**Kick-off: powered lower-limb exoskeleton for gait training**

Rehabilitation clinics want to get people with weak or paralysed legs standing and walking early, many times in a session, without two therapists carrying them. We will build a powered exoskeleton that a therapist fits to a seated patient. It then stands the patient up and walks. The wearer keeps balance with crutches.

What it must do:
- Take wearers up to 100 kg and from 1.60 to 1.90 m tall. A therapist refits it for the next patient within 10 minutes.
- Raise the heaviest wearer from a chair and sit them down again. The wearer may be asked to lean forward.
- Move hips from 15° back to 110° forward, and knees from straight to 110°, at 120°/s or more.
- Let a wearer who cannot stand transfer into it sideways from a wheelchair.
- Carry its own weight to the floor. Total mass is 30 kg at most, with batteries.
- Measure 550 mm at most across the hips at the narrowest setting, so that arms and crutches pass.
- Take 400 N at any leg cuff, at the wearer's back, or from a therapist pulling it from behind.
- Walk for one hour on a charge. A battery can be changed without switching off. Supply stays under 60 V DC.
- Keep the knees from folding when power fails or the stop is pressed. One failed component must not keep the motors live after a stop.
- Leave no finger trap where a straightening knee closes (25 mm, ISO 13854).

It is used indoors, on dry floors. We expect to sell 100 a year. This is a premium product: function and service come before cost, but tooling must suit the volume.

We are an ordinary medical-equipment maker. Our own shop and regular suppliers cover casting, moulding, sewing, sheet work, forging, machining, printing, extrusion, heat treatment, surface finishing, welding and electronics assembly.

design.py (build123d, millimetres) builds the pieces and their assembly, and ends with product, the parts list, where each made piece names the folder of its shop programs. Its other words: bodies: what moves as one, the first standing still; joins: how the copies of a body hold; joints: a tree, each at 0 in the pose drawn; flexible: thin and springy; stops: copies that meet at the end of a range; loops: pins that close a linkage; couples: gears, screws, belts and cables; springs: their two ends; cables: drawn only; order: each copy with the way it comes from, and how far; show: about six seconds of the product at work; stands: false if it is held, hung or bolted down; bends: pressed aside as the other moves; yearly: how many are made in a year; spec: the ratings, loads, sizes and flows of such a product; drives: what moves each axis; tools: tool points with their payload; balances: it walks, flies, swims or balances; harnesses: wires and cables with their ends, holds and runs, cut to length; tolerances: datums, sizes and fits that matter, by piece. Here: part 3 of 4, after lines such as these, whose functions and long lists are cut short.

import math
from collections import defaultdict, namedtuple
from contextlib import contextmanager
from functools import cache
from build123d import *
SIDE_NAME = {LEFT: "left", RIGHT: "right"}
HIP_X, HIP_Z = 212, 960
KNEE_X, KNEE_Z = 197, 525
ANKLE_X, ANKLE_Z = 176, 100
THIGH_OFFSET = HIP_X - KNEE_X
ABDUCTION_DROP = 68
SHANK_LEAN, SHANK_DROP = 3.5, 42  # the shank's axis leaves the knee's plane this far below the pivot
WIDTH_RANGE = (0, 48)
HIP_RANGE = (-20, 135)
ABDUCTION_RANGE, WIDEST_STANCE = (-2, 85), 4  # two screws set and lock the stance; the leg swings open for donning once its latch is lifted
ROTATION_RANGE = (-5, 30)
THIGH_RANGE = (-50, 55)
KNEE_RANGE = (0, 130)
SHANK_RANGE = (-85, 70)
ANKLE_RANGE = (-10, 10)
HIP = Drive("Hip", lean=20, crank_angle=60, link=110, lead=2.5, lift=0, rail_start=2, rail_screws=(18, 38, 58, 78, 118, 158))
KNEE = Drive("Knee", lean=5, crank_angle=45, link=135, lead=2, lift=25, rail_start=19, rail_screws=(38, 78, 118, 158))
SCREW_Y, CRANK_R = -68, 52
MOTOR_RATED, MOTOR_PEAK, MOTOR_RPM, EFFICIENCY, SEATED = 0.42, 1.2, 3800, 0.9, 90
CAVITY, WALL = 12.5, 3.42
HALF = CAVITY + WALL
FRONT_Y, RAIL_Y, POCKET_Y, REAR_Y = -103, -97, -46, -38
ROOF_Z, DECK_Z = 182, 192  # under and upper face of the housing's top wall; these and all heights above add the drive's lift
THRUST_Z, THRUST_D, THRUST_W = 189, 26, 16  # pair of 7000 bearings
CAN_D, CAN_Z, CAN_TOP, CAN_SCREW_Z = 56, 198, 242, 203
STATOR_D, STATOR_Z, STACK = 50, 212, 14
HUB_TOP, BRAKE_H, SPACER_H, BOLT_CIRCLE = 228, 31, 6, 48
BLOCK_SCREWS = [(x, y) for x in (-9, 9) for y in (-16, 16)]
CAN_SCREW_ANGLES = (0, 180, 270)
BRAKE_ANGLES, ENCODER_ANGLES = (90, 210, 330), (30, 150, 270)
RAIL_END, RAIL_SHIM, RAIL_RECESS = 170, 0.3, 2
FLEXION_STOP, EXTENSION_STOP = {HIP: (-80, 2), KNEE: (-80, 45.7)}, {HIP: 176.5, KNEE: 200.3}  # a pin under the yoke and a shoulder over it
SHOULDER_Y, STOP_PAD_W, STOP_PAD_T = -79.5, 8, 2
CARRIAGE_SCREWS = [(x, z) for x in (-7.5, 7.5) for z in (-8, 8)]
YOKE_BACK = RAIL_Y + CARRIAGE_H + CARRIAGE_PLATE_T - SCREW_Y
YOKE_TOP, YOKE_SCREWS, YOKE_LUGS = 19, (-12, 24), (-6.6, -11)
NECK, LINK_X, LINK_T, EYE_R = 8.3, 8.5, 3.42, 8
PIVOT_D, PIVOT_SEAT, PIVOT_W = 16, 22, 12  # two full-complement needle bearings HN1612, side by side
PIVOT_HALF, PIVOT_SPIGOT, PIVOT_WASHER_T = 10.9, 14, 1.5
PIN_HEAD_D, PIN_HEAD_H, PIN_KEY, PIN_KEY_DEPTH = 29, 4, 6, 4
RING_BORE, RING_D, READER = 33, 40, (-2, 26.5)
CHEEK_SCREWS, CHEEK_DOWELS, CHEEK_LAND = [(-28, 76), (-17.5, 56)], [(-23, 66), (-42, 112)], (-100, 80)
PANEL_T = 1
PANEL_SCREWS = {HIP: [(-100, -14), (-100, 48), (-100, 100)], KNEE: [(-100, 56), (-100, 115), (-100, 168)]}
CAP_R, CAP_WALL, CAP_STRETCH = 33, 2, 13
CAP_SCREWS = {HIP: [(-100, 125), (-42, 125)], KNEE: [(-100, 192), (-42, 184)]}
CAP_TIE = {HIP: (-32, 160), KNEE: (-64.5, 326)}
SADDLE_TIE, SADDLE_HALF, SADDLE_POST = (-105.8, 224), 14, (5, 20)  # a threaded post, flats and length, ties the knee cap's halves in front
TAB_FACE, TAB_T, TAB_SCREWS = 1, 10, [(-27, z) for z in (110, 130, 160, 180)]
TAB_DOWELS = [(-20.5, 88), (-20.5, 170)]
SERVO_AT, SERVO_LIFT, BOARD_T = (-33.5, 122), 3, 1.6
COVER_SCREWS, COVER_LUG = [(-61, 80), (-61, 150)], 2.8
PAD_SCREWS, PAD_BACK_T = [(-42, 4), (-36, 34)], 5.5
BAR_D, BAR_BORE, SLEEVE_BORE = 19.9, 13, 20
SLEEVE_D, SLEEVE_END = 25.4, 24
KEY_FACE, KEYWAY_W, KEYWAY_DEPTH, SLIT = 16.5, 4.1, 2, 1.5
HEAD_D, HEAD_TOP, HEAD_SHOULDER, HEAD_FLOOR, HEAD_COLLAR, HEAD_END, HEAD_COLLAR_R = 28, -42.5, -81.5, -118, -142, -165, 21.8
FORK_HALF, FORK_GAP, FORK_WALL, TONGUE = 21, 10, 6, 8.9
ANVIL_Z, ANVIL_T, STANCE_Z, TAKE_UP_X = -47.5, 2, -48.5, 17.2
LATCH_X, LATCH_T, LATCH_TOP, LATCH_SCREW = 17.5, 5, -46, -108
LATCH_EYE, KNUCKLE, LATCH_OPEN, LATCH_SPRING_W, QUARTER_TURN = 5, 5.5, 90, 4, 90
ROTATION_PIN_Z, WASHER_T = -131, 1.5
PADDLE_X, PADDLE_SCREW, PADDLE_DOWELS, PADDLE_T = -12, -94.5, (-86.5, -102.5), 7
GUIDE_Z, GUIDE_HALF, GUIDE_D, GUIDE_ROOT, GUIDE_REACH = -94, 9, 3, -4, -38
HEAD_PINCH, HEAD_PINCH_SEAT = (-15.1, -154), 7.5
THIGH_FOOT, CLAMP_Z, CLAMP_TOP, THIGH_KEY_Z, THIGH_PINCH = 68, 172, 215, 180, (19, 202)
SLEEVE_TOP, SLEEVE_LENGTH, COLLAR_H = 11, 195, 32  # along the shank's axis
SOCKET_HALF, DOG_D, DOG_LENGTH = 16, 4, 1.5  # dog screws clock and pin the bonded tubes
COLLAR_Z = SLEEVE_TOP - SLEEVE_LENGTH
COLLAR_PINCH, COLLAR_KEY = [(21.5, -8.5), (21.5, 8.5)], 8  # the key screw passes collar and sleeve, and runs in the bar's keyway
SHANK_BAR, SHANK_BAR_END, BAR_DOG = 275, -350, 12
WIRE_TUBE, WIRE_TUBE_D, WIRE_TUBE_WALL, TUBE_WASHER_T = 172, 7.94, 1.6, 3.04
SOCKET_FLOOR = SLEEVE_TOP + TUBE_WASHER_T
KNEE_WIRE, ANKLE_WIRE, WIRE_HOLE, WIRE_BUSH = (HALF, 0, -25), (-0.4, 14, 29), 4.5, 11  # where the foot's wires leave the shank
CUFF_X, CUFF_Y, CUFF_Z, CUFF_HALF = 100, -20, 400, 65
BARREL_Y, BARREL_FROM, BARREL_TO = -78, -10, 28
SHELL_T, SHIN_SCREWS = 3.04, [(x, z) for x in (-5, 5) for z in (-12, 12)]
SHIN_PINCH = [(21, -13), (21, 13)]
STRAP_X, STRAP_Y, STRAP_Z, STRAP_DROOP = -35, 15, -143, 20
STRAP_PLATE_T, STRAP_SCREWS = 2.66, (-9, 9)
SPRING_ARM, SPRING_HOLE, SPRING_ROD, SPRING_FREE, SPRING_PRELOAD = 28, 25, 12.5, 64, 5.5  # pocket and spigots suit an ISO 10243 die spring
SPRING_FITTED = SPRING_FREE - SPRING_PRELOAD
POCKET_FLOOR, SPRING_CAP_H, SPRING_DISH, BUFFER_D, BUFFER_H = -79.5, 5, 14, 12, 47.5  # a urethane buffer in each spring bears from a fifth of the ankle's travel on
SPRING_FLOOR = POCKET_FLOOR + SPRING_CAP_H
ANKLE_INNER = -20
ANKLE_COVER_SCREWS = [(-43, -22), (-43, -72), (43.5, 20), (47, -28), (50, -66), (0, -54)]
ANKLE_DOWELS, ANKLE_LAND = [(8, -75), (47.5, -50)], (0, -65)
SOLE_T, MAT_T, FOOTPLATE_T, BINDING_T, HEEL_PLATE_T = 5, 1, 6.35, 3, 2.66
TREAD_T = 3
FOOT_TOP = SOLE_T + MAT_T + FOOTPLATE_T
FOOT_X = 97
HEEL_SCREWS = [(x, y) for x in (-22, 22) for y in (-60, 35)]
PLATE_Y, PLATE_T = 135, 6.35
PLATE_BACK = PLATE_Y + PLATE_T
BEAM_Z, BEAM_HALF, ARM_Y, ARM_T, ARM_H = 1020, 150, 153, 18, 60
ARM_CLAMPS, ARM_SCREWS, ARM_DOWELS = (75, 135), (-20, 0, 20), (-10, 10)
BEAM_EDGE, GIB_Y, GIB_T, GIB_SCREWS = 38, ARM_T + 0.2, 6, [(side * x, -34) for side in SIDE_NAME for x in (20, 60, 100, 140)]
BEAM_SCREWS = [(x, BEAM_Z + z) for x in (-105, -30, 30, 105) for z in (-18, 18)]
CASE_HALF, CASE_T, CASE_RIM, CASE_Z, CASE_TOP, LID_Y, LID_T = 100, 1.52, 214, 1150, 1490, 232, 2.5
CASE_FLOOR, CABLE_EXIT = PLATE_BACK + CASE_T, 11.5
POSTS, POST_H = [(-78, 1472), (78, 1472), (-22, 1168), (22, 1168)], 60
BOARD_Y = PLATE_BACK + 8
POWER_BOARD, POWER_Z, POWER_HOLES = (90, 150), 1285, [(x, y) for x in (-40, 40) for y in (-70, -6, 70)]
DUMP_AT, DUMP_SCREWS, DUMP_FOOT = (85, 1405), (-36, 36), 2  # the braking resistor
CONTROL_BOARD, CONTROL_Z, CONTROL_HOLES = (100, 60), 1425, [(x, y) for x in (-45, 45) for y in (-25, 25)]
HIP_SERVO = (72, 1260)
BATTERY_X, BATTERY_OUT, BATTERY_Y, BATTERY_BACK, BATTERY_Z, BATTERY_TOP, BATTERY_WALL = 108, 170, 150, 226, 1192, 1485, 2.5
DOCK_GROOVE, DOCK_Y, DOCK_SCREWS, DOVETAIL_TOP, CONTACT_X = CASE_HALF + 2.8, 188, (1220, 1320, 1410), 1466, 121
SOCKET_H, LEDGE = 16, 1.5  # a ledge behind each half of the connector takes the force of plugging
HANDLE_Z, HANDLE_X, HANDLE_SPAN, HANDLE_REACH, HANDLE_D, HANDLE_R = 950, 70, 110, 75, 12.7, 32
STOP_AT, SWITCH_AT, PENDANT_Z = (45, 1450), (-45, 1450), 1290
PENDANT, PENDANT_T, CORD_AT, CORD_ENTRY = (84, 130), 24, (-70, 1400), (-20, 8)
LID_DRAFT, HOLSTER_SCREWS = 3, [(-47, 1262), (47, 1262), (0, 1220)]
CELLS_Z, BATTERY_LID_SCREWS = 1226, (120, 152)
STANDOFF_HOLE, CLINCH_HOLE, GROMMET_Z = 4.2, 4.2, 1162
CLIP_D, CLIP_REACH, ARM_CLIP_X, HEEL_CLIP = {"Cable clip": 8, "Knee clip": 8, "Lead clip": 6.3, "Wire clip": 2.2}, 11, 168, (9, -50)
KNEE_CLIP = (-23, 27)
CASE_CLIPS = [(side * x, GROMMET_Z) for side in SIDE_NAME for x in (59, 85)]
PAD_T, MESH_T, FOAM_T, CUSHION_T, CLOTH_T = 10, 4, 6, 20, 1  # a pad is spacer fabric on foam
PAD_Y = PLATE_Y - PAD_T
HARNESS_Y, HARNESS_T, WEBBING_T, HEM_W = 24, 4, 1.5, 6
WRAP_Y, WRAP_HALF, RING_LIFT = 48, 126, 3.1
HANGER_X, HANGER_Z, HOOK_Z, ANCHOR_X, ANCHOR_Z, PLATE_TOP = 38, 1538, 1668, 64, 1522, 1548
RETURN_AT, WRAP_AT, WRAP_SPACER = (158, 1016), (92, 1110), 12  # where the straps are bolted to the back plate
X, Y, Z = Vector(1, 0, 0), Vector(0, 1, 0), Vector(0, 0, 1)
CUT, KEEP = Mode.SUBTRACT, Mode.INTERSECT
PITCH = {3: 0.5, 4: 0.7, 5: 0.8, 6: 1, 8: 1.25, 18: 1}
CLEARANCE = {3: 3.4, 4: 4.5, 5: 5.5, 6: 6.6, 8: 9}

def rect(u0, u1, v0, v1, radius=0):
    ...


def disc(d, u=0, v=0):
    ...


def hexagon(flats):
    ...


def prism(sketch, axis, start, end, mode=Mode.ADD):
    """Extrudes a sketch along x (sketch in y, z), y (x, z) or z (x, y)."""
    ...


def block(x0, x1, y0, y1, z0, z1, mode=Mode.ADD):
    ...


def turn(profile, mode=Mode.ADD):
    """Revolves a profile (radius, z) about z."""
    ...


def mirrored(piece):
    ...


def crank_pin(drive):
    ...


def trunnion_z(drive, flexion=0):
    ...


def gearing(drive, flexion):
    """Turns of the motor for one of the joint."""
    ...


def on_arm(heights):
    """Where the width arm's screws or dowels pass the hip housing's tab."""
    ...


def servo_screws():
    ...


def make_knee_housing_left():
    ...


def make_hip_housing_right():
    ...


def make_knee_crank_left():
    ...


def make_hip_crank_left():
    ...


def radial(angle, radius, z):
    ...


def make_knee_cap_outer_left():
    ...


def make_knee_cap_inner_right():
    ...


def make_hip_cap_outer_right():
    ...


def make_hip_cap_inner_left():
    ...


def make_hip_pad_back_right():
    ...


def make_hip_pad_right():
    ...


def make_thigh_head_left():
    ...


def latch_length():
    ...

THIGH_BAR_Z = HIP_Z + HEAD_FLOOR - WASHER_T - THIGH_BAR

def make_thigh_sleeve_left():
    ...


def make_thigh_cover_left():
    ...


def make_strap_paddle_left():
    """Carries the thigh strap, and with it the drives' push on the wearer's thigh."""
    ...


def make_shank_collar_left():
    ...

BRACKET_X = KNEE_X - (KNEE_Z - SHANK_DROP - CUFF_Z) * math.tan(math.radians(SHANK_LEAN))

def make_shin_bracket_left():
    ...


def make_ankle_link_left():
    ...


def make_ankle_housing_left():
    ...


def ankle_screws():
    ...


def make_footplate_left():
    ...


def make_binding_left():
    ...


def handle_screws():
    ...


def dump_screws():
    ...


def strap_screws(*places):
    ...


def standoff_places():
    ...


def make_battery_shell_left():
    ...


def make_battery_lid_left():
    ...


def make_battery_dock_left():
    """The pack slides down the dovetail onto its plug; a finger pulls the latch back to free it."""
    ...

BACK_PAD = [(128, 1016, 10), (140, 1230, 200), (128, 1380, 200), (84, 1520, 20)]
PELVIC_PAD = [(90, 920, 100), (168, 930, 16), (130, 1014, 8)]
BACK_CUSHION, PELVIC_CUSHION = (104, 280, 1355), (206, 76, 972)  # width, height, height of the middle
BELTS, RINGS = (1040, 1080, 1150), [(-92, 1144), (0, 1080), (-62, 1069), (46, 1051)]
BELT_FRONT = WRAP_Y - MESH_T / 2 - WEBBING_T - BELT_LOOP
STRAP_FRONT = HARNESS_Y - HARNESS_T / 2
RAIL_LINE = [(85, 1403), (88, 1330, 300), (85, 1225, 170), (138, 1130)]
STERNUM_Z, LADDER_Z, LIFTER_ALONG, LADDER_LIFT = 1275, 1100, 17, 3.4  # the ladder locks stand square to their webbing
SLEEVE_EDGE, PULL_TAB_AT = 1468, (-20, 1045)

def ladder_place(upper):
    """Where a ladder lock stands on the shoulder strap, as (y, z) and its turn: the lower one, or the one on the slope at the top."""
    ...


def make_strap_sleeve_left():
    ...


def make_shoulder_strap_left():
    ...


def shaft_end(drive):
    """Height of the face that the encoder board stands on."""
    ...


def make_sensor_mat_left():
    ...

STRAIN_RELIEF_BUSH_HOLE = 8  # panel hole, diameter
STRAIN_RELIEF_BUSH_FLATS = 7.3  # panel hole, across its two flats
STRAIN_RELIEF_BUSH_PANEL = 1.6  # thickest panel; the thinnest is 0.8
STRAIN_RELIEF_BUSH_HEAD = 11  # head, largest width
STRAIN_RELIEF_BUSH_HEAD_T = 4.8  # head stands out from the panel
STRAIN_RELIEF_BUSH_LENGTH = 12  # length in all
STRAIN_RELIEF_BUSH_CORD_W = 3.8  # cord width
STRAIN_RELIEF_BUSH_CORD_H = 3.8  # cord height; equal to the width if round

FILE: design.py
def make_strain_relief_bush_bushing():
    tail, corner = STRAIN_RELIEF_BUSH_LENGTH - STRAIN_RELIEF_BUSH_HEAD_T, min(STRAIN_RELIEF_BUSH_CORD_W, STRAIN_RELIEF_BUSH_CORD_H) / 2 - 0.01
    with BuildPart() as bushing:
        Cylinder(STRAIN_RELIEF_BUSH_HOLE / 2 - 0.1, STRAIN_RELIEF_BUSH_PANEL + 0.1, align=(Align.CENTER, Align.CENTER, Align.MAX))
        with Locations((0, 0, -tail)):
            Cone(STRAIN_RELIEF_BUSH_HOLE / 2 - 0.9, STRAIN_RELIEF_BUSH_HOLE / 2 + 0.5, tail - STRAIN_RELIEF_BUSH_PANEL - 0.1, align=(Align.CENTER, Align.CENTER, Align.MIN))  # snaps behind the panel
        Box(2 * STRAIN_RELIEF_BUSH_HOLE, STRAIN_RELIEF_BUSH_FLATS - 0.2, 2 * STRAIN_RELIEF_BUSH_LENGTH, mode=Mode.INTERSECT)
        with BuildSketch():
            Circle(STRAIN_RELIEF_BUSH_HEAD / 2)
            Rectangle(STRAIN_RELIEF_BUSH_HEAD, STRAIN_RELIEF_BUSH_FLATS + 2.4, mode=Mode.INTERSECT)
        extrude(amount=STRAIN_RELIEF_BUSH_HEAD_T)
        fillet(bushing.faces().sort_by(Axis.Z)[-1].edges(), 0.8)
        with BuildSketch(Plane.XY.offset(-tail)):
            RectangleRounded(STRAIN_RELIEF_BUSH_CORD_W, STRAIN_RELIEF_BUSH_CORD_H, corner)
        extrude(amount=STRAIN_RELIEF_BUSH_LENGTH, mode=Mode.SUBTRACT)
        for y, z in ((0.5, -tail), (-0.5, -0.35 * tail), (0.5, 0.4 * STRAIN_RELIEF_BUSH_HEAD_T)):
            with BuildSketch(Plane.XY.offset(z)):
                with Locations((0, y)):
                    RectangleRounded(STRAIN_RELIEF_BUSH_CORD_W, STRAIN_RELIEF_BUSH_CORD_H, corner)
            extrude(amount=0.4 * tail, mode=Mode.SUBTRACT)  # what stays between are the ridges that bend and grip the cord
        with Locations((0, 0, -tail)):
            Box(2 * STRAIN_RELIEF_BUSH_HOLE, 0.3, tail, align=(Align.CENTER, Align.CENTER, Align.MIN), mode=Mode.SUBTRACT)  # split between the halves
        with Locations((0, 0, 0)):
            Box(STRAIN_RELIEF_BUSH_HEAD, 0.3, STRAIN_RELIEF_BUSH_HEAD_T, align=(Align.MAX, Align.CENTER, Align.MIN), mode=Mode.SUBTRACT)  # the other side of the head is the hinge
    return bushing.part


def make_tube_plug():
    with BuildPart() as part:
        turn([(0, -2), (8.5, -2), (9.5, -1), (9.5, 0), (BAR_BORE / 2 + 0.04, 0), (BAR_BORE / 2 + 0.04, 9), (5.5, 10), (4.5, 10), (4.5, 0), (0, 0)])
    return part.part


def make_stop_button():
    with BuildPart() as part:
        turn([(0, -40), (9.5, -40), (9.5, -14), (11, -14), (11, 0), (14.75, 0), (14.75, 9), (9, 11), (9, 16), (15, 16), (15, 30, 5), (0, 30)])
    return part.part


def make_power_switch():
    with BuildPart() as part:
        turn([(0, -26), (7, -26), (7, -14), (8, -14), (8, 0), (9, 0), (9, 1), (8, 2), (6, 2), (6, 3), (0, 3)])
    return part.part


def make_braking_resistor():
    with BuildPart() as part:
        block(-10, 10, 0, DUMP_FOOT, -41, 41)
        block(-10, 10, 0, 12, -30, 30)
        for z in DUMP_SCREWS:
            prism(disc(CLEARANCE[4], 0, z), "y", 0, DUMP_FOOT, CUT)
    return part.part


def make_cord_socket():
    with BuildPart() as part:
        turn([(0, -12), (6, -12), (6, 0), (8, 0), (8, 3), (0, 3)])
    return part.part


def make_display():
    with BuildPart() as part:
        prism(rect(-37, 37, -57, 57, 4), "y", PENDANT_T - 1.5, PENDANT_T)
        block(-33, 33, PENDANT_T - 10, PENDANT_T - 1.5, -52, 52)
        block(-26, -14, 5, PENDANT_T - 10, 0, 8)
    return part.part


def make_cell_pack():
    """26 cells of size 18650 between two holders, with the protection board at the side."""
    with BuildPart() as part:
        for y in (-34, 30):
            block(-20, 20, y, y + 4, 0, 249)
        with BuildSketch(Plane.XZ), Locations((0, 124.5)), GridLocations(19, 19, 2, 13):
            Circle(9.2)
        extrude(amount=30, both=True)
        block(20, 25, -24, 24, 60, 200)
        block(19.5, 21, -31, 31, 60, 200)
    return part.part


def make_battery_socket():
    with BuildPart() as part:
        block(-3, 3, -6.8, 6.8, 0, 7.5)
        chamfer(part.faces().sort_by(Axis.Z)[0].edges(), 0.6)
        block(-4.1, 4.1, -7.9, 7.9, 7.5, SOCKET_H)
        for y in (-3.6, 3.6):
            prism(disc(3.5, 0, y), "z", 0, 8, CUT)
    return part.part


def make_dock_plug():
    with BuildPart() as part:
        block(-4.1, 4.1, -7.9, 7.9, -9, 7)
        block(-3.1, 3.1, -6.9, 6.9, 0, 7, CUT)
        for y in (-3.6, 3.6):
            prism(disc(3.5, 0, y), "z", 0, 6)
        chamfer(part.edges().filter_by(GeomType.CIRCLE).group_by(Axis.Z)[-1], 0.6)
    return part.part


def make_belt_ring():
    with BuildPart() as part:
        Torus(19, 1.5)
    return part.part


def make_ladder_lock():
    with BuildPart() as part:
        prism(rect(-16, 16, -20, 20, 6), "y", -5, 0)
        for z in (-13, -2, 9):
            prism(rect(-12.5, 12.5, z, z + 6, 1), "y", -5, 0, CUT)
    return part.part


def make_sternum_slider():
    with BuildPart() as part:
        prism(rect(-9, 9, -13, 13, 3), "y", -3, 0)
        for x in (-5.5, 2.5):
            prism(rect(x, x + 3, -10, 10, 1), "y", -3, 0, CUT)
    return part.part


def make_chest_buckle():
    with BuildPart() as part:
        prism(rect(-22, 22, -12, 12, 2), "y", -4, 4)
        for u in (-18, 15):
            block(u, u + 3, -4, 4, -9.5, 9.5, CUT)
        for z in (-13, 13):
            prism(disc(10, 4, z), "y", -4, 4, CUT)
    return part.part


def make_clip(d, m=4):
    """P-clip: the screw stands at the origin, the cable runs along y."""
    with BuildPart() as part:
        prism(disc(d + 3, CLIP_REACH, d / 2 + 1.5), "y", -5, 5)
        block(-5, CLIP_REACH, -5, 5, 0, 1.5)
        prism(disc(d, CLIP_REACH, d / 2 + 1.5), "y", -5, 5, CUT)
        prism(disc(m + 0.3), "z", 0, 1.5, CUT)
    return part.part


def make_set_screw(m, length):
    r, tip = m / 2, 0.15 * m
    with BuildPart() as part:
        turn([(0, -length), (r - tip, -length), (r, tip - length), (r, 0), (0, 0)])
        prism(hexagon(r), "z", -0.6 * m, 0, CUT)
    return part.part


def make_dog_screw():
    """Its origin is the shoulder behind the dog."""
    with BuildPart() as part:
        turn([(0, -DOG_LENGTH), (DOG_D / 2, -DOG_LENGTH), (DOG_D / 2, 0), (3, 0), (3, 6 - DOG_LENGTH), (0, 6 - DOG_LENGTH)])
        prism(hexagon(3), "z", 2.5, 6, CUT)
    return part.part


# ---------------------------------------------------------------- the other hand

def make_knee_housing_right():
    return mirrored(make_knee_housing_left())


def make_hip_housing_left():
    return mirrored(make_hip_housing_right())


def make_knee_crank_right():
    return mirrored(make_knee_crank_left())


def make_hip_crank_right():
    return mirrored(make_hip_crank_left())


def make_knee_cap_outer_right():
    return mirrored(make_knee_cap_outer_left())


def make_knee_cap_inner_left():
    return mirrored(make_knee_cap_inner_right())


def make_hip_cap_outer_left():
    return mirrored(make_hip_cap_outer_right())


def make_hip_cap_inner_right():
    return mirrored(make_hip_cap_inner_left())


def make_hip_pad_back_left():
    return mirrored(make_hip_pad_back_right())


def make_hip_pad_left():
    return mirrored(make_hip_pad_right())


def make_thigh_head_right():
    return mirrored(make_thigh_head_left())


def make_thigh_sleeve_right():
    return mirrored(make_thigh_sleeve_left())


def make_thigh_cover_right():
    return mirrored(make_thigh_cover_left())


def make_strap_paddle_right():
    return mirrored(make_strap_paddle_left())


def make_battery_dock_right():
    return mirrored(make_battery_dock_left())


def make_shank_collar_right():
    return mirrored(make_shank_collar_left())


def make_shin_bracket_right():
    return mirrored(make_shin_bracket_left())


def make_ankle_link_right():
    return mirrored(make_ankle_link_left())


def make_ankle_housing_right():
    return mirrored(make_ankle_housing_left())


def make_footplate_right():
    return mirrored(make_footplate_left())


def make_binding_right():
    return mirrored(make_binding_left())


def make_battery_shell_right():
    return mirrored(make_battery_shell_left())


def make_battery_lid_right():
    return mirrored(make_battery_lid_left())


def make_shoulder_strap_right():
    return mirrored(make_shoulder_strap_left())


def make_strap_sleeve_right():
    return mirrored(make_strap_sleeve_left())


def make_sensor_mat_right():
    return mirrored(make_sensor_mat_left())


# ---------------------------------------------------------------- places, in the order of assembly

PLACES, BODIES, SCREWS = defaultdict(list), defaultdict(list), {}
STEPS, JOINS, JOINTS, STOPS, LOOPS, COUPLES, DRIVES, SPRINGS, BENDS, HARNESSES = [[]], [], [], [], [], [], [], [], [], []
PARTS = {}  # the copies and frames that later steps and the wiring refer to


class Frame(namedtuple("Frame", "location hand", defaults=(1,))):
    """A link's own coordinates. With hand -1, x is mirrored, so that +x stays outboard."""

    def way(self, v):
        return self.point(v) - self.location.position

    def point(self, p):
        p = Vector(p)
        return (self.location * Pos(self.hand * p.X, p.Y, p.Z)).position

    def place(self, at, z, y):
        y = y or (Z if abs(z.Y) > 0.9 else Y)
        return Plane(self.point(at), x_dir=self.way(y).cross(self.way(z)), z_dir=self.way(z)).location

    def at(self, *p):
        return listed(self.point(p))

    def along(self, v):
        return listed(self.way(Vector(v).normalized()), 6)


WORLD = Frame(Location())


def listed(v, digits=4):
    return [round(c, digits) + 0 for c in v]


def placed(piece, body, frame, at=(0, 0, 0), z=Z, y=None):
    PLACES[piece].append(frame.place(at, z, y))
    BODIES[body].append(f"{piece}-{len(PLACES[piece])}")
    return BODIES[body][-1]


def step(names, frame=WORLD, way=None, travel=60, **words):
    STEPS[-1].append({"put": list(names), **({"from": frame.along(way), "travel": travel} if way else {}), **words})
    return names


def put(piece, body, frame, way=None, at=(0, 0, 0), z=Z, y=None, travel=60, **joined):
    """Places a copy and gives it a step; press=, glue= or sew= name the copy that it is joined to."""
    name = placed(piece, body, frame, at, z, y)
    step([name], frame, way, travel)
    JOINS.extend([name, other, how] for how, other in joined.items())
    return name


def screws(kind, m, length, body, frame, way, points):
    piece = f"{kind} screw M{m}x{length}"
    SCREWS[piece] = kind, m, length
    return step([placed(piece, body, frame, at, way) for at in points], frame, way, length + 12)


@contextmanager
def group(name, frame, way, travel):
    STEPS.append([])
    yield
    steps = STEPS.pop()
    STEPS[-1].append({"group": name, "steps": steps})
    step(["@" + name], frame, way, travel)


def joint(name, kind, on, moves, frame, at, axis, limits=None, stop=None, **words):
    spin = frame.hand if kind == "hinge" else 1
    JOINTS.append({"name": name, "type": kind, "on": on, "moves": moves, "at": frame.at(*at), "axis": frame.along(axis * spin), **({"range": list(limits)} if limits else {}), **words})
    STOPS.extend({"joint": name, "at": end, "between": stop} for end in (limits if stop else ()))


def either_side(frame, middle):
    """Where a flat piece that is drawn about x = middle lies, on a left or a right link."""
    return middle * (1 - frame.hand), 0, 0


def fit_pivot_bearings(frame, hub, body):
    for start in (-PIVOT_W, 0):
        put("Pivot bearing", body, frame, X, (start, 0, 0), X, press=hub)
    for way in (-1, 1):
        put("Pivot washer", body, frame, X * way, (way * PIVOT_HALF, 0, 0), X * way)

def fit_pivot_pin(frame, body):
    put("Pivot pin", body, frame, -X, z=-X)
    put("Pivot cap", body, frame, X, z=X)
    screws("Sunk", 6, 16, body, frame, X, [(HALF + PIN_HEAD_H, 0, 0)])


def fit_linkage(drive, frame, name, hand, base, moved):
    """Rail, yoke, links and crank."""
    nut, link = name + " nut", name + " link"
    yoke_at, pin_at = Vector(0, SCREW_Y, trunnion_z(drive)), Vector(0, *crank_pin(drive))
    slant = (yoke_at - pin_at).normalized()
    step([placed(f"{drive.name} rail", base, frame, (0, RAIL_Y, drive.lift)), placed("Carriage", nut, frame, (0, RAIL_Y, yoke_at.Z))])
    put("Carriage plate", nut, frame, Y, yoke_at)
    screws("Sunk", 3, 8, nut, frame, Y, [yoke_at + (x, YOKE_BACK, z) for x, z in CARRIAGE_SCREWS])
    put("Yoke", nut, frame, Y, yoke_at)
    for length, y, z in zip((12, 8), YOKE_LUGS, YOKE_SCREWS):
        screws("Sunk", 4, length, nut, frame, Y, [yoke_at + (0, y, z)])
    with group(name + " inner link", frame, -X, 40):
        inner = put(f"{drive.name} link", link, frame, None, pin_at - X * (LINK_X + LINK_T / 2), slant, Y)
        put("Link bush", link, frame, -X, yoke_at - X * LINK_X, -X, press=inner)
        pin = put("Crank pin", link, frame, X, pin_at - X * 12, X, press=inner)
    with group(name + " crank", frame, X, 40):
        crank = PARTS[name, "crank"] = put(f"{drive.name} crank {hand}", moved, Frame(Pos(frame.location.position)))
        put("Crank bush", moved, frame, X, pin_at - X * 7.5, X, press=crank)
        fit_pivot_bearings(frame, crank, moved)
        put("Angle ring", moved, frame, -X, (-NECK, 0, 0), -X, glue=crank)
    with group(name + " outer link", frame, X, 40):
        outer = put(f"{drive.name} link", link, frame, None, pin_at + X * (LINK_X + LINK_T / 2), slant, Y, press=pin)
        put("Link bush", link, frame, X, yoke_at + X * LINK_X, X, press=outer)
    joint(nut, "slide", base, nut, frame, (0, RAIL_Y + 4, yoke_at.Z), Z)
    joint(link, "hinge", nut, link, frame, yoke_at, X)
    LOOPS.append({"between": [link, moved], "at": frame.at(*pin_at), "axis": [1, 0, 0]})


def fit_ball_screw(drive, frame, name, base):
    """The nut is tightened into the yoke through the housing's open side."""
    rotor = name + " rotor"
    axis = PARTS[name, "axis"] = Frame(frame.location * Pos(0, SCREW_Y, drive.lift) * Rot(0, 0, 180 * (drive is HIP)))
    screw, nut = step([placed(f"{drive.name} ball screw", rotor, axis), placed(f"{drive.name} ball nut", name + " nut", axis, (0, 0, trunnion_z(drive) + YOKE_TOP - drive.lift))], axis, Z, 200)
    step([placed("Thrust bearing outer", base, axis, (0, 0, THRUST_Z)), placed("Thrust bearing inner", rotor, axis, (0, 0, THRUST_Z))], axis, Z, 100)
    put("Bearing block", base, axis, Z, travel=100)
    screws("Cap", 4, 16, base, axis, Z, [(x, y, DECK_Z + 8) for x, y in BLOCK_SCREWS])
    COUPLES.append({"follows": rotor, "drive": name + " nut", "ratio": -360 / drive.lead, "between": [screw, nut], "unit": True})
    return screw


def fit_motor(drive, screw, name, base):
    """Motor, brake and encoder."""
    rotor, axis = name + " rotor", PARTS[name, "axis"]
    put("Hub key", rotor, axis, X, (3.2, 0, STATOR_Z - 1))
    hub = put("Rotor hub", rotor, axis, Z, travel=100)
    put("Lock nut", rotor, axis, Z, (0, 0, HUB_TOP))
    magnets = put("Motor rotor", rotor, axis, Z, (0, 0, STATOR_Z), travel=100, glue=hub)
    with group(name + " stator", axis, Z, 100):
        can = PARTS[name, "can"] = put("Motor can", base, axis)
        stator = PARTS[name, "stator"] = put("Motor stator", base, axis, -Z, (0, 0, STATOR_Z), glue=can)
    for angle in CAN_SCREW_ANGLES:
        screws("Sunk", 3, 8, base, axis, radial(angle, 1, 0), [radial(angle, CAN_D / 2, CAN_SCREW_Z)])
    top = shaft_end(drive)
    if drive is KNEE:
        put("Brake key", rotor, axis, X, (2.8, 0, CAN_TOP + 3))
        PARTS[name, "brake"], _ = step([placed("Brake body", base, axis, (0, 0, CAN_TOP)), placed("Brake disc", rotor, axis, (0, 0, CAN_TOP))], axis, Z)
        screws("Cap", 3, 35, base, axis, Z, [radial(a, BOLT_CIRCLE / 2, top) for a in BRAKE_ANGLES])
    put("Encoder magnet", rotor, axis, Z, (0, 0, top + 1), glue=screw)
    step([placed("Encoder spacer", base, axis, radial(a, BOLT_CIRCLE / 2, top)) for a in ENCODER_ANGLES], axis, Z)
    PARTS[name, "encoder"] = put("Encoder board", base, axis, Z, (0, 0, top + SPACER_H))
    screws("Button", 3, 12, base, axis, Z, [radial(a, BOLT_CIRCLE / 2, top + SPACER_H + BOARD_T) for a in ENCODER_ANGLES])
    joint(rotor, "hinge", base, rotor, axis, (0, 0, THRUST_Z + THRUST_W / 2), Z)
    # The gearing changes with the angle, from 51:1 (hip) and 88:1 (knee) at full extension to 132:1 and 164:1: torques are those of rising from a chair, speed is the least
    torque, most = gearing(drive, SEATED) * EFFICIENCY, max(gearing(drive, angle) for angle in range(SEATED))
    DRIVES.append({"joint": name, "by": [stator, magnets], "rated": int(MOTOR_RATED * torque), "peak": int(MOTOR_PEAK * torque), "speed": int(MOTOR_RPM * 6 / most), "brake": drive is KNEE})


def fit_drive(drive, frame, side, base, moved, limits):
    hand = SIDE_NAME[side]
    name = f"{hand} {drive.name.lower()}"
    PARTS[name, "frame"] = frame
    case = put(f"{drive.name} housing {hand}", base, frame)
    joint(name, "hinge", base, moved, frame, (0, 0, 0), X, limits)
    put("Stop pad", base, frame, X, (0, SHOULDER_Y, EXTENSION_STOP[drive]), glue=case)
    PARTS[name, "reader"] = put("Angle reader", base, frame, X, (-CAVITY, *READER), X, Y)
    screws("Sunk", 3, 8, base, frame, -X, [(-HALF, *READER)])
    with group(name + " linkage", frame, X, 45):
        fit_linkage(drive, frame, name, hand, base, moved)
    screw = fit_ball_screw(drive, frame, name, base)
    # The rail floats in its screws' holes: it is shimmed and tightened last, with the nut run up to the bearings
    put(f"{drive.name} rail shim", base, frame, X, (0, RAIL_Y, drive.lift))
    screws("Button", 3, 8, base, frame, -Y, [(0, FRONT_Y + RAIL_RECESS, z + drive.lift) for z in drive.rail_screws])
    for y, z in CHEEK_DOWELS:
        put("Plate dowel", base, frame, X, (HALF - 10, y, z), X, press=case)
    put("Stop pin", base, frame, X, (-15, *FLEXION_STOP[drive]), X, press=case)  # the side plate carries its other end
    put(f"{drive.name} side plate", base, frame, X, either_side(frame, CAVITY + WALL / 2))
    screws("Button", 4, 10, base, frame, X, [(HALF, y, z) for y, z in CHEEK_SCREWS])
    put(f"{drive.name} panel", base, frame, X, either_side(frame, HALF + PANEL_T / 2))
    screws("Button", 3, 10, base, frame, X, [(HALF + PANEL_T, y, z) for y, z in PANEL_SCREWS[drive]])
    fit_pivot_pin(frame, base)
    fit_motor(drive, screw, name, base)
    return case


def fit_cap(drive, side, base):
    hand = SIDE_NAME[side]
    frame = PARTS[f"{hand} {drive.name.lower()}", "frame"]
    for half, way, length in (("inner", -1, 8), ("outer", 1, 10)):
        if drive is HIP and half == "inner":  # it comes down beside the back plate
            step([placed(f"Hip cap inner {hand}", base, frame)], path=[listed(frame.way(move)) for move in (X * -24, Z * 150)])
        else:
            put(f"{drive.name} cap {half} {hand}", base, frame, X * way, travel=32)
        if drive is KNEE:
            if half == "inner":
                put("Saddle post", base, frame, X, (-SADDLE_POST[1] / 2, *SADDLE_TIE), X, Y)
            screws("Button", 3, 8, base, frame, X * way, [(way * SADDLE_HALF, *SADDLE_TIE)])
        screws("Button", 3, length, base, frame, X * way, [(way * (HALF + CAP_WALL), y, z) for y, z in CAP_SCREWS[drive]])
    put("Tapping screw", base, frame, X, (2.5, *CAP_TIE[drive]), X)


def fit_torso():
    body = "torso"
    put("Back plate", body, WORLD)
    put("Pelvis beam", body, WORLD, Y, (0, ARM_Y, BEAM_Z))
    for side in SIDE_NAME:
        put("Handle", body, WORLD, Y, (side * HANDLE_X, PLATE_BACK, HANDLE_Z))
    screws("Sunk", 6, 16, body, WORLD, -Y, [(x, PLATE_Y, z) for x, z in BEAM_SCREWS + handle_screws()])
    put("Width gib", body, WORLD, Y, (0, ARM_Y, BEAM_Z))
    screws("Button", 4, 16, body, WORLD, Y, [(x, ARM_Y + GIB_Y + GIB_T, BEAM_Z + z) for x, z in GIB_SCREWS])
    with group("case", WORLD, Y, 60):
        case = put("Case", body, WORLD)
        fixings = step([placed("Board standoff", body, WORLD, (x, PLATE_BACK, z), Y) for x, z in standoff_places()], WORLD, -Y)
        for side in SIDE_NAME:
            wall = Frame(Location(), side)
            fixings = fixings + step([placed("Clinch nut", body, wall, (CASE_HALF - CASE_T, DOCK_Y, z), -X) for z in DOCK_SCREWS], wall, -X)
            put("Grommet", body, wall, X, (CASE_HALF, DOCK_Y, GROMMET_Z), -X)
            dock = PARTS[side, "dock"] = put(f"Battery dock {SIDE_NAME[side]}", body, wall, X)
            screws("Sunk", 3, 6, body, wall, X, [(DOCK_GROOVE, DOCK_Y, z) for z in DOCK_SCREWS])
            put("Dock plug", body, wall, Z, (CONTACT_X, DOCK_Y, BATTERY_Z), glue=dock)
        JOINS.extend([fixing, case, "press"] for fixing in fixings)
    step([placed("Lid post", body, WORLD, (x, CASE_FLOOR, z), Y) for x, z in POSTS], WORLD, Y, 90)
    put("Power board", body, WORLD, Y, (0, BOARD_Y, POWER_Z), Y, Z, 90)
    put("Control board", body, WORLD, Y, (0, BOARD_Y, CONTROL_Z), Y, Z, 90)
    for side, hand in SIDE_NAME.items():
        PARTS[hand + " hip", "servo"] = put("Servo board", body, WORLD, Y, (side * HIP_SERVO[0], BOARD_Y, HIP_SERVO[1]), Y, -Z, 90)
    screws("Button", 3, 6, body, WORLD, Y, [(x, BOARD_Y + BOARD_T, z) for x, z in standoff_places()])
    put("Braking resistor", body, WORLD, Y, (DUMP_AT[0], CASE_FLOOR, DUMP_AT[1]), travel=90)
    screws("Button", 4, 8, body, WORLD, Y, [(x, CASE_FLOOR + DUMP_FOOT, z) for x, z in dump_screws()])


def fit_hip(side):
    hand = SIDE_NAME[side]
    body, wall = hand + " hip frame", Frame(Location(), side)
    arm = PARTS[hand, "arm"] = put("Width arm", body, wall, X, (0, ARM_Y, BEAM_Z), Z * side, Y, 170)
    washers = step([placed("Clamp washer", "torso", wall, (x, ARM_Y + ARM_T, BEAM_Z), Y) for x in ARM_CLAMPS], wall, Y)
    inner, outer = screws("Cap", 8, 30, "torso", wall, Y, [(x, ARM_Y + ARM_T + 1.6, BEAM_Z) for x in ARM_CLAMPS])
    joint(hand + " hip width", "slide", "torso", body, wall, (ARM_CLAMPS[0], ARM_Y + ARM_T / 2, BEAM_Z), X, WIDTH_RANGE, holds_by=[washers[1], arm])
    STOPS.extend({"joint": hand + " hip width", "at": end, "between": [arm, screw]} for end, screw in zip(WIDTH_RANGE, (outer, inner)))
    for z in ARM_DOWELS:
        put("Tab dowel", body, wall, X, (HIP_X - HALF - 8, ARM_Y + ARM_T / 2, BEAM_Z + z), X, press=arm)
    frame = Frame(Pos(side * HIP_X, 0, HIP_Z) * Rot(-HIP.lean, 0, 0) * Rot(0, 0, 180), -side)
    with group(hand + " hip drive", wall, X, 60):
        fit_drive(HIP, frame, side, body, hand + " hip crank", HIP_RANGE)
        back = put(f"Hip pad back {hand}", body, frame, -X)
        screws("Sunk", 3, 8, body, frame, -X, [(-HALF - PAD_BACK_T, y, z) for y, z in PAD_SCREWS])
        put(f"Hip pad {hand}", body, frame, -X, glue=back)
        PARTS[hand, "hip clip"] = fit_clip(body, frame, (-HALF, *CHEEK_SCREWS[0]), -X, -Z)
    screws("Cap", 8, 25, body, frame, X, [(TAB_T - HALF, y, z) for y, z in on_arm(ARM_SCREWS)])


def fit_thigh(side):
    hand = SIDE_NAME[side]
    crank_body, head_body, bar_body, body = (f"{hand} {name}" for name in ("hip crank", "thigh head", "thigh bar", "thigh"))
    hip, crank = Frame(Pos(side * HIP_X, 0, HIP_Z), side), PARTS[hand + " hip", "crank"]
    for way in (-1, 1):
        put("Abduction bush", crank_body, hip, Y * way, (0, way * (FORK_GAP + 0.2), -ABDUCTION_DROP), Y * way, press=crank)
    anvil = put("Rest button", crank_body, hip, -X, (FORK_WALL, 0, ANVIL_Z), -X, travel=20, press=crank)
    with group(head_body, hip, -Z, 60):
        head = put(f"Thigh head {hand}", head_body, hip)
        stance = put("Stance screw", hand + " stance screw", hip, -X, (FORK_WALL - ANVIL_T - 16, 0, STANCE_Z), -X)
        put("Take-up screw", hand + " take-up screw", hip, -Z, (TAKE_UP_X, 0, LATCH_TOP - latch_length() - 20.1), -Z)
        PARTS[hand, "guide"] = put("Cable guide", head_body, hip, -Y, (0, 0, GUIDE_Z), glue=head)
        for z in PADDLE_DOWELS:
            put("Plate dowel", head_body, hip, -X, (PADDLE_X - 5, 0, z), X, press=head)
        put(f"Strap paddle {hand}", head_body, hip, -X)
        screws("Cap", 5, 16, head_body, hip, -X, [(PADDLE_X - 8, 0, PADDLE_SCREW)])
    step([placed("Abduction washer", head_body, hip, (0, way * TONGUE, -ABDUCTION_DROP), Y * way) for way in (-1, 1)], hip, X, 40)
    put("Abduction pin", head_body, hip, -Y, (0, -FORK_HALF - 0.3, -ABDUCTION_DROP), -Y, press=head)
    latch = put("Abduction latch", hand + " latch", hip, X, (LATCH_X, 0, LATCH_TOP), y=Y * side)
    spring = put("Latch spring", hand + " latch", hip, X, (LATCH_X, 0, LATCH_TOP), y=Y * side)
    SPRINGS.append({"copy": spring, "from": [crank_body, hip.at(LATCH_X - KNUCKLE + 0.35, -1.3 * side, LATCH_TOP + 12)], "to": [hand + " latch", hip.at(HEAD_D / 2 + LATCH_T + 0.35, 1.3 * side, LATCH_TOP - 16)]})
    put("Latch pin", crank_body, hip, -Y, (LATCH_X, -15, LATCH_TOP), Y, press=crank)
    put("Thumb screw", hand + " thumb screw", hip, X, (HEAD_D / 2, 0, LATCH_SCREW), X)
    unlocked = {hand + " thumb screw": QUARTER_TURN}
    lifted = {**unlocked, hand + " latch": LATCH_OPEN}
    turns = lambda arm, m: sorted(round(arm * math.tan(math.radians(a)) * 360 / PITCH[m]) for a in (ABDUCTION_RANGE[0], WIDEST_STANCE))
    stance_turns = turns(ABDUCTION_DROP + STANCE_Z, 8)
    joint(hand + " abduction", "hinge", crank_body, head_body, hip, (0, 0, -ABDUCTION_DROP), -Y, ABDUCTION_RANGE, holds_by="hand", after={**lifted, hand + " stance screw": stance_turns[0]})
    STOPS.extend({"joint": hand + " abduction", "at": end, "between": pair} for end, pair in zip(ABDUCTION_RANGE, ([stance, anvil], [head, crank])))
    joint(hand + " stance screw", "screw", head_body, hand + " stance screw", hip, (0, 0, STANCE_Z), X, stance_turns, pitch=PITCH[8], after={**lifted, hand + " abduction": 2 * WIDEST_STANCE})
    joint(hand + " take-up screw", "screw", head_body, hand + " take-up screw", hip, (TAKE_UP_X, 0, HEAD_COLLAR - 8), Z, turns(-TAKE_UP_X, 6), pitch=PITCH[6], after=lifted)
    joint(hand + " thumb screw", "screw", head_body, hand + " thumb screw", hip, (HEAD_D / 2, 0, LATCH_SCREW), X, (0, QUARTER_TURN), pitch=PITCH[4])
    joint(hand + " latch", "hinge", crank_body, hand + " latch", hip, (LATCH_X, 0, LATCH_TOP), -Y, (0, LATCH_OPEN), after=unlocked)
    STOPS.extend({"joint": hand + " latch", "at": end, "between": [latch, other]} for end, other in ((0, head), (LATCH_OPEN, crank)))
    put("Thrust washer", head_body, hip, -Z, (0, 0, HEAD_FLOOR - WASHER_T))
    bar = put("Thigh bar", bar_body, hip, -Z, (0, 0, THIGH_BAR_Z - HIP_Z), y=Y * side)
    put("Tube plug", bar_body, hip, -Z, (0, 0, THIGH_BAR_Z - HIP_Z), press=bar)
    pin = put("Rotation pin", bar_body, hip, Y, (0, -9, ROTATION_PIN_Z), Y, press=bar)
    screws("Cap", 8, 20, head_body, hip, X, [(HEAD_PINCH_SEAT, *HEAD_PINCH)])
    joint(hand + " thigh rotation", "hinge", head_body, bar_body, hip, (0, 0, HEAD_COLLAR), Z, ROTATION_RANGE, [pin, head], holds_by=[head, bar])
    knee = Frame(Pos(side * KNEE_X, 0, KNEE_Z), side)
    frame = Frame(knee.location * Rot(KNEE.lean, 0, 0), side)
    with group(hand + " knee drive", knee, -Z, 130):
        case = fit_drive(KNEE, frame, side, body, hand + " shank", KNEE_RANGE)
        put("Scuff strip", body, frame, -Y, glue=case)
        put("Knee guard", hand + " shank", knee, X, glue=PARTS[hand + " knee", "crank"])
        for y, z in TAB_DOWELS:
            put("Tab dowel", body, frame, X, (TAB_FACE - 8, y, z), X, press=case)
        sleeve = put(f"Thigh sleeve {hand}", body, knee, X)
        screws("Cap", 5, 20, body, frame, -X, [(TAB_FACE - TAB_T, y, z) for y, z in TAB_SCREWS])
        step([placed("Servo spacer", body, frame, (HALF, y, z), X) for y, z in servo_screws()], frame, X)
        PARTS[hand + " knee", "servo"] = put("Servo board", body, frame, X, (HALF + SERVO_LIFT, *SERVO_AT), X, Z)
        screws("Button", 3, 8, body, frame, X, [(HALF + SERVO_LIFT + BOARD_T, y, z) for y, z in servo_screws()])
    key, = screws("Button", 4, 8, body, knee, -X, [(THIGH_OFFSET - KEY_FACE, 0, THIGH_KEY_Z)])
    screws("Cap", 6, 25, body, knee, X, [(THIGH_OFFSET + KEY_FACE - 7, *THIGH_PINCH)])
    joint(hand + " thigh length", "slide", bar_body, body, knee, (THIGH_OFFSET, 0, CLAMP_Z), -Z, THIGH_RANGE, [key, bar], holds_by=[sleeve, bar])


def fit_shank(side):
    hand = SIDE_NAME[side]
    body = hand + " shank"
    axis = PARTS[hand, "shank axis"] = Frame(Pos(side * KNEE_X, 0, KNEE_Z - SHANK_DROP) * Rot(0, side * SHANK_LEAN, 0), side)
    with group(hand + " wire tube", axis, -Z, 40):
        washer = put("Tube washer", body, axis, None, (0, 0, SLEEVE_TOP), glue=PARTS[hand + " knee", "crank"])
        guide = put("Wire tube", body, axis, -Z, (0, 0, SOCKET_FLOOR), -Z, glue=washer)
        PARTS[hand, "tube bush"] = put("Wire bush", body, axis, -Z, (0, 0, SOCKET_FLOOR - WIRE_TUBE), glue=guide)
    sleeve = put("Shank sleeve", body, axis, -Z, (0, 0, COLLAR_Z), glue=PARTS[hand + " knee", "crank"])
    put("Dog screw", body, axis, Y, (0, SLEEVE_END / 2, 0), Y)
    eye, cuff = Frame(Pos(side * BRACKET_X, 0, CUFF_Z), side), Frame(Pos(side * CUFF_X, CUFF_Y, CUFF_Z), side)
    with group(hand + " cuff", axis, -Z, 150):
        put(f"Shin bracket {hand}", body, eye, clamp=sleeve)
        with group(hand + " cuff shell", cuff, -X, 60):
            shell = put("Shin shell", body, cuff)
            put("Shin pivot", body, cuff, -Y, z=Z * side)
            screws("Button", 3, 6, body, cuff, -Y, [(x, -CUFF_HALF - SHELL_T - 3, z) for x, z in SHIN_SCREWS])
            put("Shin liner", body, cuff, Z, travel=150, glue=shell)
            for way in (1, -1):
                strap = put("Shin strap", body, cuff, Z * way, (0, 0, way * 42), glue=shell)
                tab = put("Shin strap tab", body, cuff, Z * way, (0, 0, way * 42), Z * side, sew=strap)
                for edge in (-20, 20):
                    put("Shin strap hem", body, cuff, Z * way, (0, 0, way * (42 + edge)), Z * side, sew=tab)
        screws("Cap", 6, 40, body, cuff, -X, [(BARREL_FROM + 5, BARREL_Y, 0)])
    PARTS[hand, "knee bush"] = put("Wire bush", body, Frame(Pos(side * KNEE_X, 0, KNEE_Z), side), X, KNEE_WIRE, -X, press=PARTS[hand + " knee", "crank"])
    screws("Cap", 5, 16, body, eye, X, [(7.5, y, z) for y, z in SHIN_PINCH])
    collar = put(f"Shank collar {hand}", body, axis, -Z, (0, 0, COLLAR_Z), clamp=sleeve)
    bar = put("Shank bar", hand + " shank bar", axis, -Z, (0, 0, SHANK_BAR_END), y=Y * side, travel=135)
    key, = screws("Button", 4, 8, body, axis, -X, [(-KEY_FACE, 0, COLLAR_Z + COLLAR_KEY)])
    screws("Cap", 5, 16, body, axis, X, [(8, y, COLLAR_Z + z) for y, z in COLLAR_PINCH])
    with group(hand + " foot", axis, -Z, 45):  # the wires hang from the bar, and are led out of the ankle link before it closes on it
        link = fit_foot(side)
    JOINS.append([bar, link, "glue"])
    put("Dog screw", hand + " shank bar", axis, Y, (0, SLEEVE_BORE / 2, SHANK_BAR_END + BAR_DOG), Y)
    PARTS[hand, "ankle bush"] = put("Wire bush", hand + " shank bar", PARTS[hand, "ankle"], Y, ANKLE_WIRE, -Y, travel=15, press=link)
    PARTS[hand, "heel clip"] = fit_clip(hand + " foot", PARTS[hand, "ankle"], (ANKLE_INNER, *HEEL_CLIP), -X, Y, "Wire clip")
    joint(hand + " shank length", "slide", body, hand + " shank bar", axis, (0, 0, COLLAR_Z), -Z, SHANK_RANGE, [key, bar], holds_by=[collar, bar])
    joint(hand + " ankle", "hinge", hand + " shank bar", hand + " foot", PARTS[hand, "ankle"], (0, 0, 0), X, ANKLE_RANGE, [link, PARTS[hand, "ankle housing"]])


def fit_foot(side):
    hand = SIDE_NAME[side]
    body, upper = hand + " foot", hand + " shank bar"
    ankle, foot = Frame(Pos(side * ANKLE_X, 0, ANKLE_Z), side), Frame(Pos(side * FOOT_X, 0, 0), side)
    PARTS[hand, "ankle"], PARTS[hand, "foot"] = ankle, foot
    plate = put(f"Footplate {hand}", body, foot)
    binding = put(f"Binding {hand}", body, foot, Z)
    put("Heel cup", body, foot, Z, (0, 0, FOOT_TOP))
    put("Heel plate", body, foot, -Y, (0, 0, FOOT_TOP + BINDING_T + HEEL_PLATE_T), travel=200)
    screws("Sunk", 4, 10, body, foot, Z, [(x, y, FOOT_TOP + BINDING_T + HEEL_PLATE_T) for x, y in HEEL_SCREWS])
    put("Tread", body, foot, Z, (0, 0, FOOT_TOP + TREAD_T / 2), Z * side, glue=plate)
    put("Ratchet strap", body, foot, Z + X, (0, -61, 0), y=Y * side, sew=binding)
    with group(hand + " ankle", ankle, X, 60):
        case = PARTS[hand, "ankle housing"] = put(f"Ankle housing {hand}", body, ankle)
        for y in (-SPRING_ARM, SPRING_ARM):
            foot_cap = put("Spring cap", body, ankle, X, (0, y, SPRING_FLOOR), -Z)
            buffer = put("Ankle buffer", body, ankle, X, (0, y, SPRING_FLOOR + SPRING_CAP_H), glue=foot_cap)
            spring = put("Ankle spring", body, ankle, Z, (0, y, SPRING_FLOOR), travel=100)
            BENDS.append([buffer, put("Spring cap", upper, ankle, Z, (0, y, SPRING_FLOOR + SPRING_FITTED))])
            SPRINGS.append({"copy": spring, "from": [body, ankle.at(0, y, SPRING_FLOOR)], "to": [upper, ankle.at(0, y, SPRING_FLOOR + SPRING_FITTED)]})
        with group(hand + " ankle link", ankle, X, 40):
            link = put(f"Ankle link {hand}", upper, ankle)
            fit_pivot_bearings(ankle, link, upper)
        tip = SPRING_FLOOR + SPRING_FITTED + 3
        put("Eye screw", upper, ankle, Z, (0, -SPRING_ARM, tip))
        put("Spring screw", upper, ankle, Z, (0, SPRING_ARM, tip + 20))
        for y, z in ANKLE_DOWELS:
            put("Plate dowel", body, ankle, X, (HALF - 10, y, z), X, press=case)
        put("Ankle cover", body, ankle, X, either_side(ankle, CAVITY + WALL / 2))
        screws("Button", 3, 8, body, ankle, X, [(HALF, y, z) for y, z in ANKLE_COVER_SCREWS])
        fit_pivot_pin(ankle, body)
    screws("Sunk", 6, 16, body, foot, -Z, [(x, y, FOOT_TOP - FOOTPLATE_T) for x, y in ankle_screws()])
    mat = PARTS[hand, "mat"] = put(f"Sensor mat {hand}", body, foot, -Z, glue=plate)
    put("Sole", body, foot, -Z, (0, 0, SOLE_T / 2), Z * side, glue=mat)
    return link


def fit_clip(body, frame, at, up, toward, piece="Cable clip"):
    """A P-clip whose eye lies this way from its screw."""
    clip = put(piece, body, frame, up, at, up, up.cross(toward) * frame.hand, 20)
    m, length = (3, 6) if piece == "Knee clip" else (4, 8)
    PARTS["last clip"], = screws("Button", m, length, body, frame, up, [Vector(at) + up * 1.5])
    return clip


def fit_covers():
    for side, hand in SIDE_NAME.items():
        wall = Frame(Location(), side)
        PARTS[hand, "arm clip"] = fit_clip(hand + " hip frame", wall, (ARM_CLIP_X, ARM_Y + 5, BEAM_Z + ARM_H / 2), Z, Y, "Lead clip")
        PARTS[hand, "knee clip"] = fit_clip(hand + " thigh", PARTS[hand + " knee", "frame"], (HALF, *KNEE_CLIP), X, -Y, "Knee clip")
        PARTS[hand, "case clips"] = [fit_clip("torso", wall, (x, CASE_FLOOR, z), Y, -X, piece) for (x, z), piece in zip(CASE_CLIPS, ("Cable clip", "Lead clip"))]
    for side, hand in SIDE_NAME.items():
        knee = PARTS[hand + " knee", "frame"]
        fit_cap(HIP, side, hand + " hip frame")
        fit_cap(KNEE, side, hand + " thigh")
        put(f"Thigh cover {hand}", hand + " thigh", knee, X)
        screws("Button", 3, 6, hand + " thigh", knee, X, [(HALF + COVER_LUG, y, z) for y, z in COVER_SCREWS])
    body = "torso"
    with group("lid", WORLD, Y, 100):
        put("Case lid", body, WORLD)
        holster = put("Holster", body, WORLD, Y)
        step([placed("Tapping screw", body, WORLD, (x, LID_Y - LID_T, z), -Y) for x, z in HOLSTER_SCREWS], WORLD, -Y)
        for piece, (x, z) in (("Stop button", STOP_AT), ("Power switch", SWITCH_AT), ("Cord socket", CORD_AT)):
            put(piece, body, WORLD, Y, (x, LID_Y, z), Y)
            put(piece + " nut", body, WORLD, -Y, (x, LID_Y - LID_T, z), -Y)
    screws("Cap", 4, 10, body, WORLD, Y, [(x, CASE_FLOOR + POST_H + 3, z) for x, z in POSTS])
    with group("hand controller", WORLD, Z, 50):
        case = put("Pendant case", body, WORLD, None, (0, LID_Y + 0.4, PENDANT_Z), rests=holster)
        put("Cord bush", body, WORLD, Z, Vector(*CORD_ENTRY, PENDANT[1] / 2) + (0, LID_Y + 0.4, PENDANT_Z), snap=case)
        put("Display", body, WORLD, Y, (0, LID_Y + 0.4, PENDANT_Z), glue=case)


def fit_battery(side):
    hand, body, wall = SIDE_NAME[side], "torso", Frame(Location(), side)
    with group(hand + " battery", wall, Z, 310):
        shell = put(f"Battery shell {hand}", body, wall, snap=PARTS[side, "dock"])
        put("Cell pack", body, wall, Z, (BATTERY_X + BATTERY_WALL + 20.3, DOCK_Y, CELLS_Z), y=Y * side, travel=270, glue=shell)
        put("Battery socket", body, wall, -Z, (CONTACT_X, DOCK_Y, BATTERY_Z), glue=shell)
        put(f"Battery lid {hand}", body, wall, Z)
        step([placed("Tapping screw", body, wall, (x, BATTERY_BACK, BATTERY_TOP - 5), Y) for x in BATTERY_LID_SCREWS], wall, Y)


def fit_strap_plate(body, frame, at, up, along, length):
    """Bolts a strap down under a plate."""
    put("Strap plate", body, frame, up, at, up, along, 15)
    screws("Sunk", 4, length, body, frame, up, [Vector(at) + up * STRAP_PLATE_T + along * s for s in STRAP_SCREWS])


def fit_harness():
    """Pads and straps."""
    body, plate = "torso", "Back plate-1"
    for name, size, hem in (("Back", BACK_CUSHION, BACK_PAD[-1][1] - HEM_W), ("Pelvic", PELVIC_CUSHION, PELVIC_PAD[0][1] + HEM_W)):
        foam = put(name + " foam", body, WORLD, -Y, glue=plate)
        pad = put(name + " pad", body, WORLD, -Y, glue=foam)
        put("Pad hem", body, WORLD, -Y, (0, PAD_Y, hem), sew=pad)
        put(name + " cushion", body, WORLD, -Y, (0, PAD_Y, size[2]), -Y, Z, glue=pad)
        put(name + " cushion cover", body, WORLD, -Y, (0, PAD_Y, size[2]), -Y, Z, sew=pad)
    flap = put("Torso flap", body, WORLD, -Y, sew="Back pad-1")
    put("Torso wrap", body, WORLD, -X, travel=260, sew="Back pad-1")
    step([placed("Wrap spacer", body, WORLD, (x, PLATE_Y, z), -Y) for x, z in strap_screws(WRAP_AT)], WORLD, -Y, 25)
    for side in SIDE_NAME:
        fit_strap_plate(body, WORLD, (side * WRAP_AT[0], PLATE_Y - WRAP_SPACER, WRAP_AT[1]), -Y, Z, 20)
    belts = [put("Torso belt", body, WORLD, -Y, (0, 0, z), travel=90, sew=flap) for z in BELTS]
    put("Pull tab", body, WORLD, -Y, (PULL_TAB_AT[0], BELT_FRONT, PULL_TAB_AT[1]), sew=belts[0])
    for (x, z), belt in zip(RINGS, (belts[2], belts[1], belts[1], belts[0])):
        put("Belt ring", body, WORLD, -Y, (x, BELT_FRONT - RING_LIFT, z), Y)
        tab, = step([placed("Ring tab", body, WORLD, (x + 19, BELT_FRONT, z))], in_place="threaded")
        JOINS.append([tab, belt, "sew"])
    chest = []
    for side, hand in SIDE_NAME.items():
        wall, hip = Frame(Location(), side), Frame(Pos(side * HIP_X, 0, HIP_Z), side)
        with group(hand + " shoulder strap", wall, Z, 120):
            strap = put(f"Shoulder strap {hand}", body, wall)
            put("Shoulder foam", body, wall, Y, (0, HARNESS_Y + PAD_T / 2, 0), y=Y * side, glue=strap)
            put(f"Strap sleeve {hand}", body, wall, -Y, sew=strap)
            for edge in ("inner", "outer"):
                put("Shoulder hem " + edge, body, wall, -Y, (0, STRAP_FRONT - CLOTH_T / 2, 0), y=Y * side, sew=strap)
            for upper, x, webbing in ((False, RETURN_AT[0], "Strap return"), (True, ANCHOR_X, "Strap anchor")):
                (y, z), angle = ladder_place(upper)
                along, behind = (-Z if upper else Z).rotate(Axis.X, angle), Y.rotate(Axis.X, angle)
                lock = put("Ladder lock", body, wall, -behind, (x, y, z), along, behind)
                tab, = step([placed("Lock tab", body, wall, (x, y, z), along, behind)], in_place="threaded")
                tether, = step([placed(webbing, body, wall, (x, 0, 0))], in_place="threaded")
                JOINS.extend([[tab, strap, "sew"], [lock, tab, "sew"], [lock, tether, "tie"]])
        fit_strap_plate(body, wall, (RETURN_AT[0], PLATE_Y - WEBBING_T, RETURN_AT[1]), -Y, Z, 10)
        fit_strap_plate(body, wall, (ANCHOR_X, PLATE_BACK + WEBBING_T, ANCHOR_Z), Y, Z, 10)
        track = put("Strap rail", body, wall, -Y, (0, STRAP_FRONT - 1.5, 0), y=Y * side, sew=strap)
        chest.append(put("Sternum strap", body, wall, -Y, (0, STRAP_FRONT - 3 - WEBBING_T / 2, 0), y=Y * side, sew=track))
        put("Sternum slider", body, wall, -Y, (RAIL_LINE[2][0], STRAP_FRONT - 3 - WEBBING_T, STERNUM_Z), sew=chest[-1])
        thigh, up, inward, at = hand + " thigh head", Z.rotate(Axis.Y, -STRAP_DROOP), -X.rotate(Axis.Y, -STRAP_DROOP), Vector(STRAP_X, STRAP_Y, STRAP_Z)
        with group(hand + " thigh strap", hip, Y, 100):
            loop = put("Thigh pad", thigh, hip, None, at, up * side)
            lap = put("Thigh strap", thigh, hip, -up, at, up * side, sew=loop)
            for edge in (19, -19):
                put("Thigh strap hem", thigh, hip, -up, at + up * edge, up * side, sew=lap)
        fit_strap_plate(thigh, hip, at + inward * MESH_T, inward, up, 12)
        put("Thigh foam", thigh, hip, -up, at, up * side, glue=loop)
    buckle = put("Chest buckle", body, WORLD, -Y, (0, STRAP_FRONT - 3 - WEBBING_T / 2, STERNUM_Z - 30), sew=chest[0])
    JOINS.append([buckle, chest[1], "sew"])
    put("Sternum tail", body, WORLD, -Z, (0, STRAP_FRONT + 1, 0), sew=buckle)


def lay_out():
    fit_torso()
    for side in SIDE_NAME:
        fit_hip(side)
        fit_thigh(side)
        fit_shank(side)
    fit_covers()
    for side in SIDE_NAME:
        fit_battery(side)
    fit_harness()
    lay_wiring()


# ---------------------------------------------------------------- wiring

BUS_PINS, STOP_PINS = ("VM", "VM", "VL", "CANH", "GND", "GND", "VB", "CANL"), ("VL", "VB", "STOP", "ENABLE")
MOTOR_PINS, BRAKE_PINS, FOOT_PINS = ("U", "V", "W"), ("COIL", "BRAKE"), ("+3V3", "TOE", "HEEL")

ENCODER_PINS, READER_PINS = ("+3V3", "CS", "SCK", "MISO", "MOSI", "GND"), ("+5V", "CLOCK", "DATA", "GND")
CONTROL_PINS, PENDANT_PINS = ("VL", "GND", "CANH", "CANL", "ENABLE", "SENSE_M", "SENSE_R", "SENSE_L", "CONTACT", "DUMP"), ("+5V", "TX", "RX", "GND")
COLOURS = ("red", "white", "yellow", "green", "blue", "orange", "brown", "grey", "violet", "pink")
POWER, CONTROL, MOTOR_AMPS = "Power board-1", "Control board-1", 4.4


def socket(board_copy, number, **words):
    return {"board": board_copy, "ref": f"J{number}", **words}


def terminal(copy, by, frame, at, out, row, pitch):
    return {"on": copy, "by": by, "at": frame.at(*at), "out": frame.along(out), "row": frame.along(row), "pitch": pitch}


def hold(frame, at, along, **words):
    return {**words, "at": frame.at(*at), "along": frame.along(along)}


def in_clip(copy):
    piece, number = copy.split("-")
    return hold(Frame(PLACES[piece][int(number) - 1]), (CLIP_REACH, 0, CLIP_D[piece] / 2 + 1.5), Y, by=copy)


def led(frame, *points):
    return [frame.at(*p) for p in points]


def signals(nets, a, b, colour=None):
    return [[net, f"{a}.{pin}", f"{b}.{pin}", "AWG28 silicone " + (colour or ("black" if net == "GND" else COLOURS[pin - 1])), 0.2] for pin, net in enumerate(nets, 1)]


def phases(size):
    return [[net, f"motor.{pin}", f"phases.{pin}", size + " black", MOTOR_AMPS] for pin, net in enumerate(MOTOR_PINS, 1)]


def cable(kind, d, a, b, nets):
    """A jacketed cable; nets run from pin 1 on, with None for a pin that it leaves to others."""
    return {"kind": kind, "d": d, "from": a, "to": b, "cores": [[net, str(pin), str(pin), COLOURS[pin - 1], 0.25] for pin, net in enumerate(nets, 1) if net]}


def bus(output):
    """Motor rail and its return on two wires each, logic rail and brake rail; black, with numbered ends. Micro-Fit contacts take insulation to 1.85."""
    heavy, light = ("AWG18 PTFE black", MOTOR_AMPS / 2), ("AWG20 silicone black", 0.2)
    return [[f"VM{output}>VM" if net == "VM" else net, f"power.{pin}", f"servo.{pin}", *(heavy if net in ("VM", "GND") else light)] for pin, net in enumerate(BUS_PINS, 1) if "CAN" not in net]


def can_pair():
    return [cable("2x0.25 twisted pair robot cable", 3.6, "power", "servo", [net if "CAN" in net else None for net in BUS_PINS])]
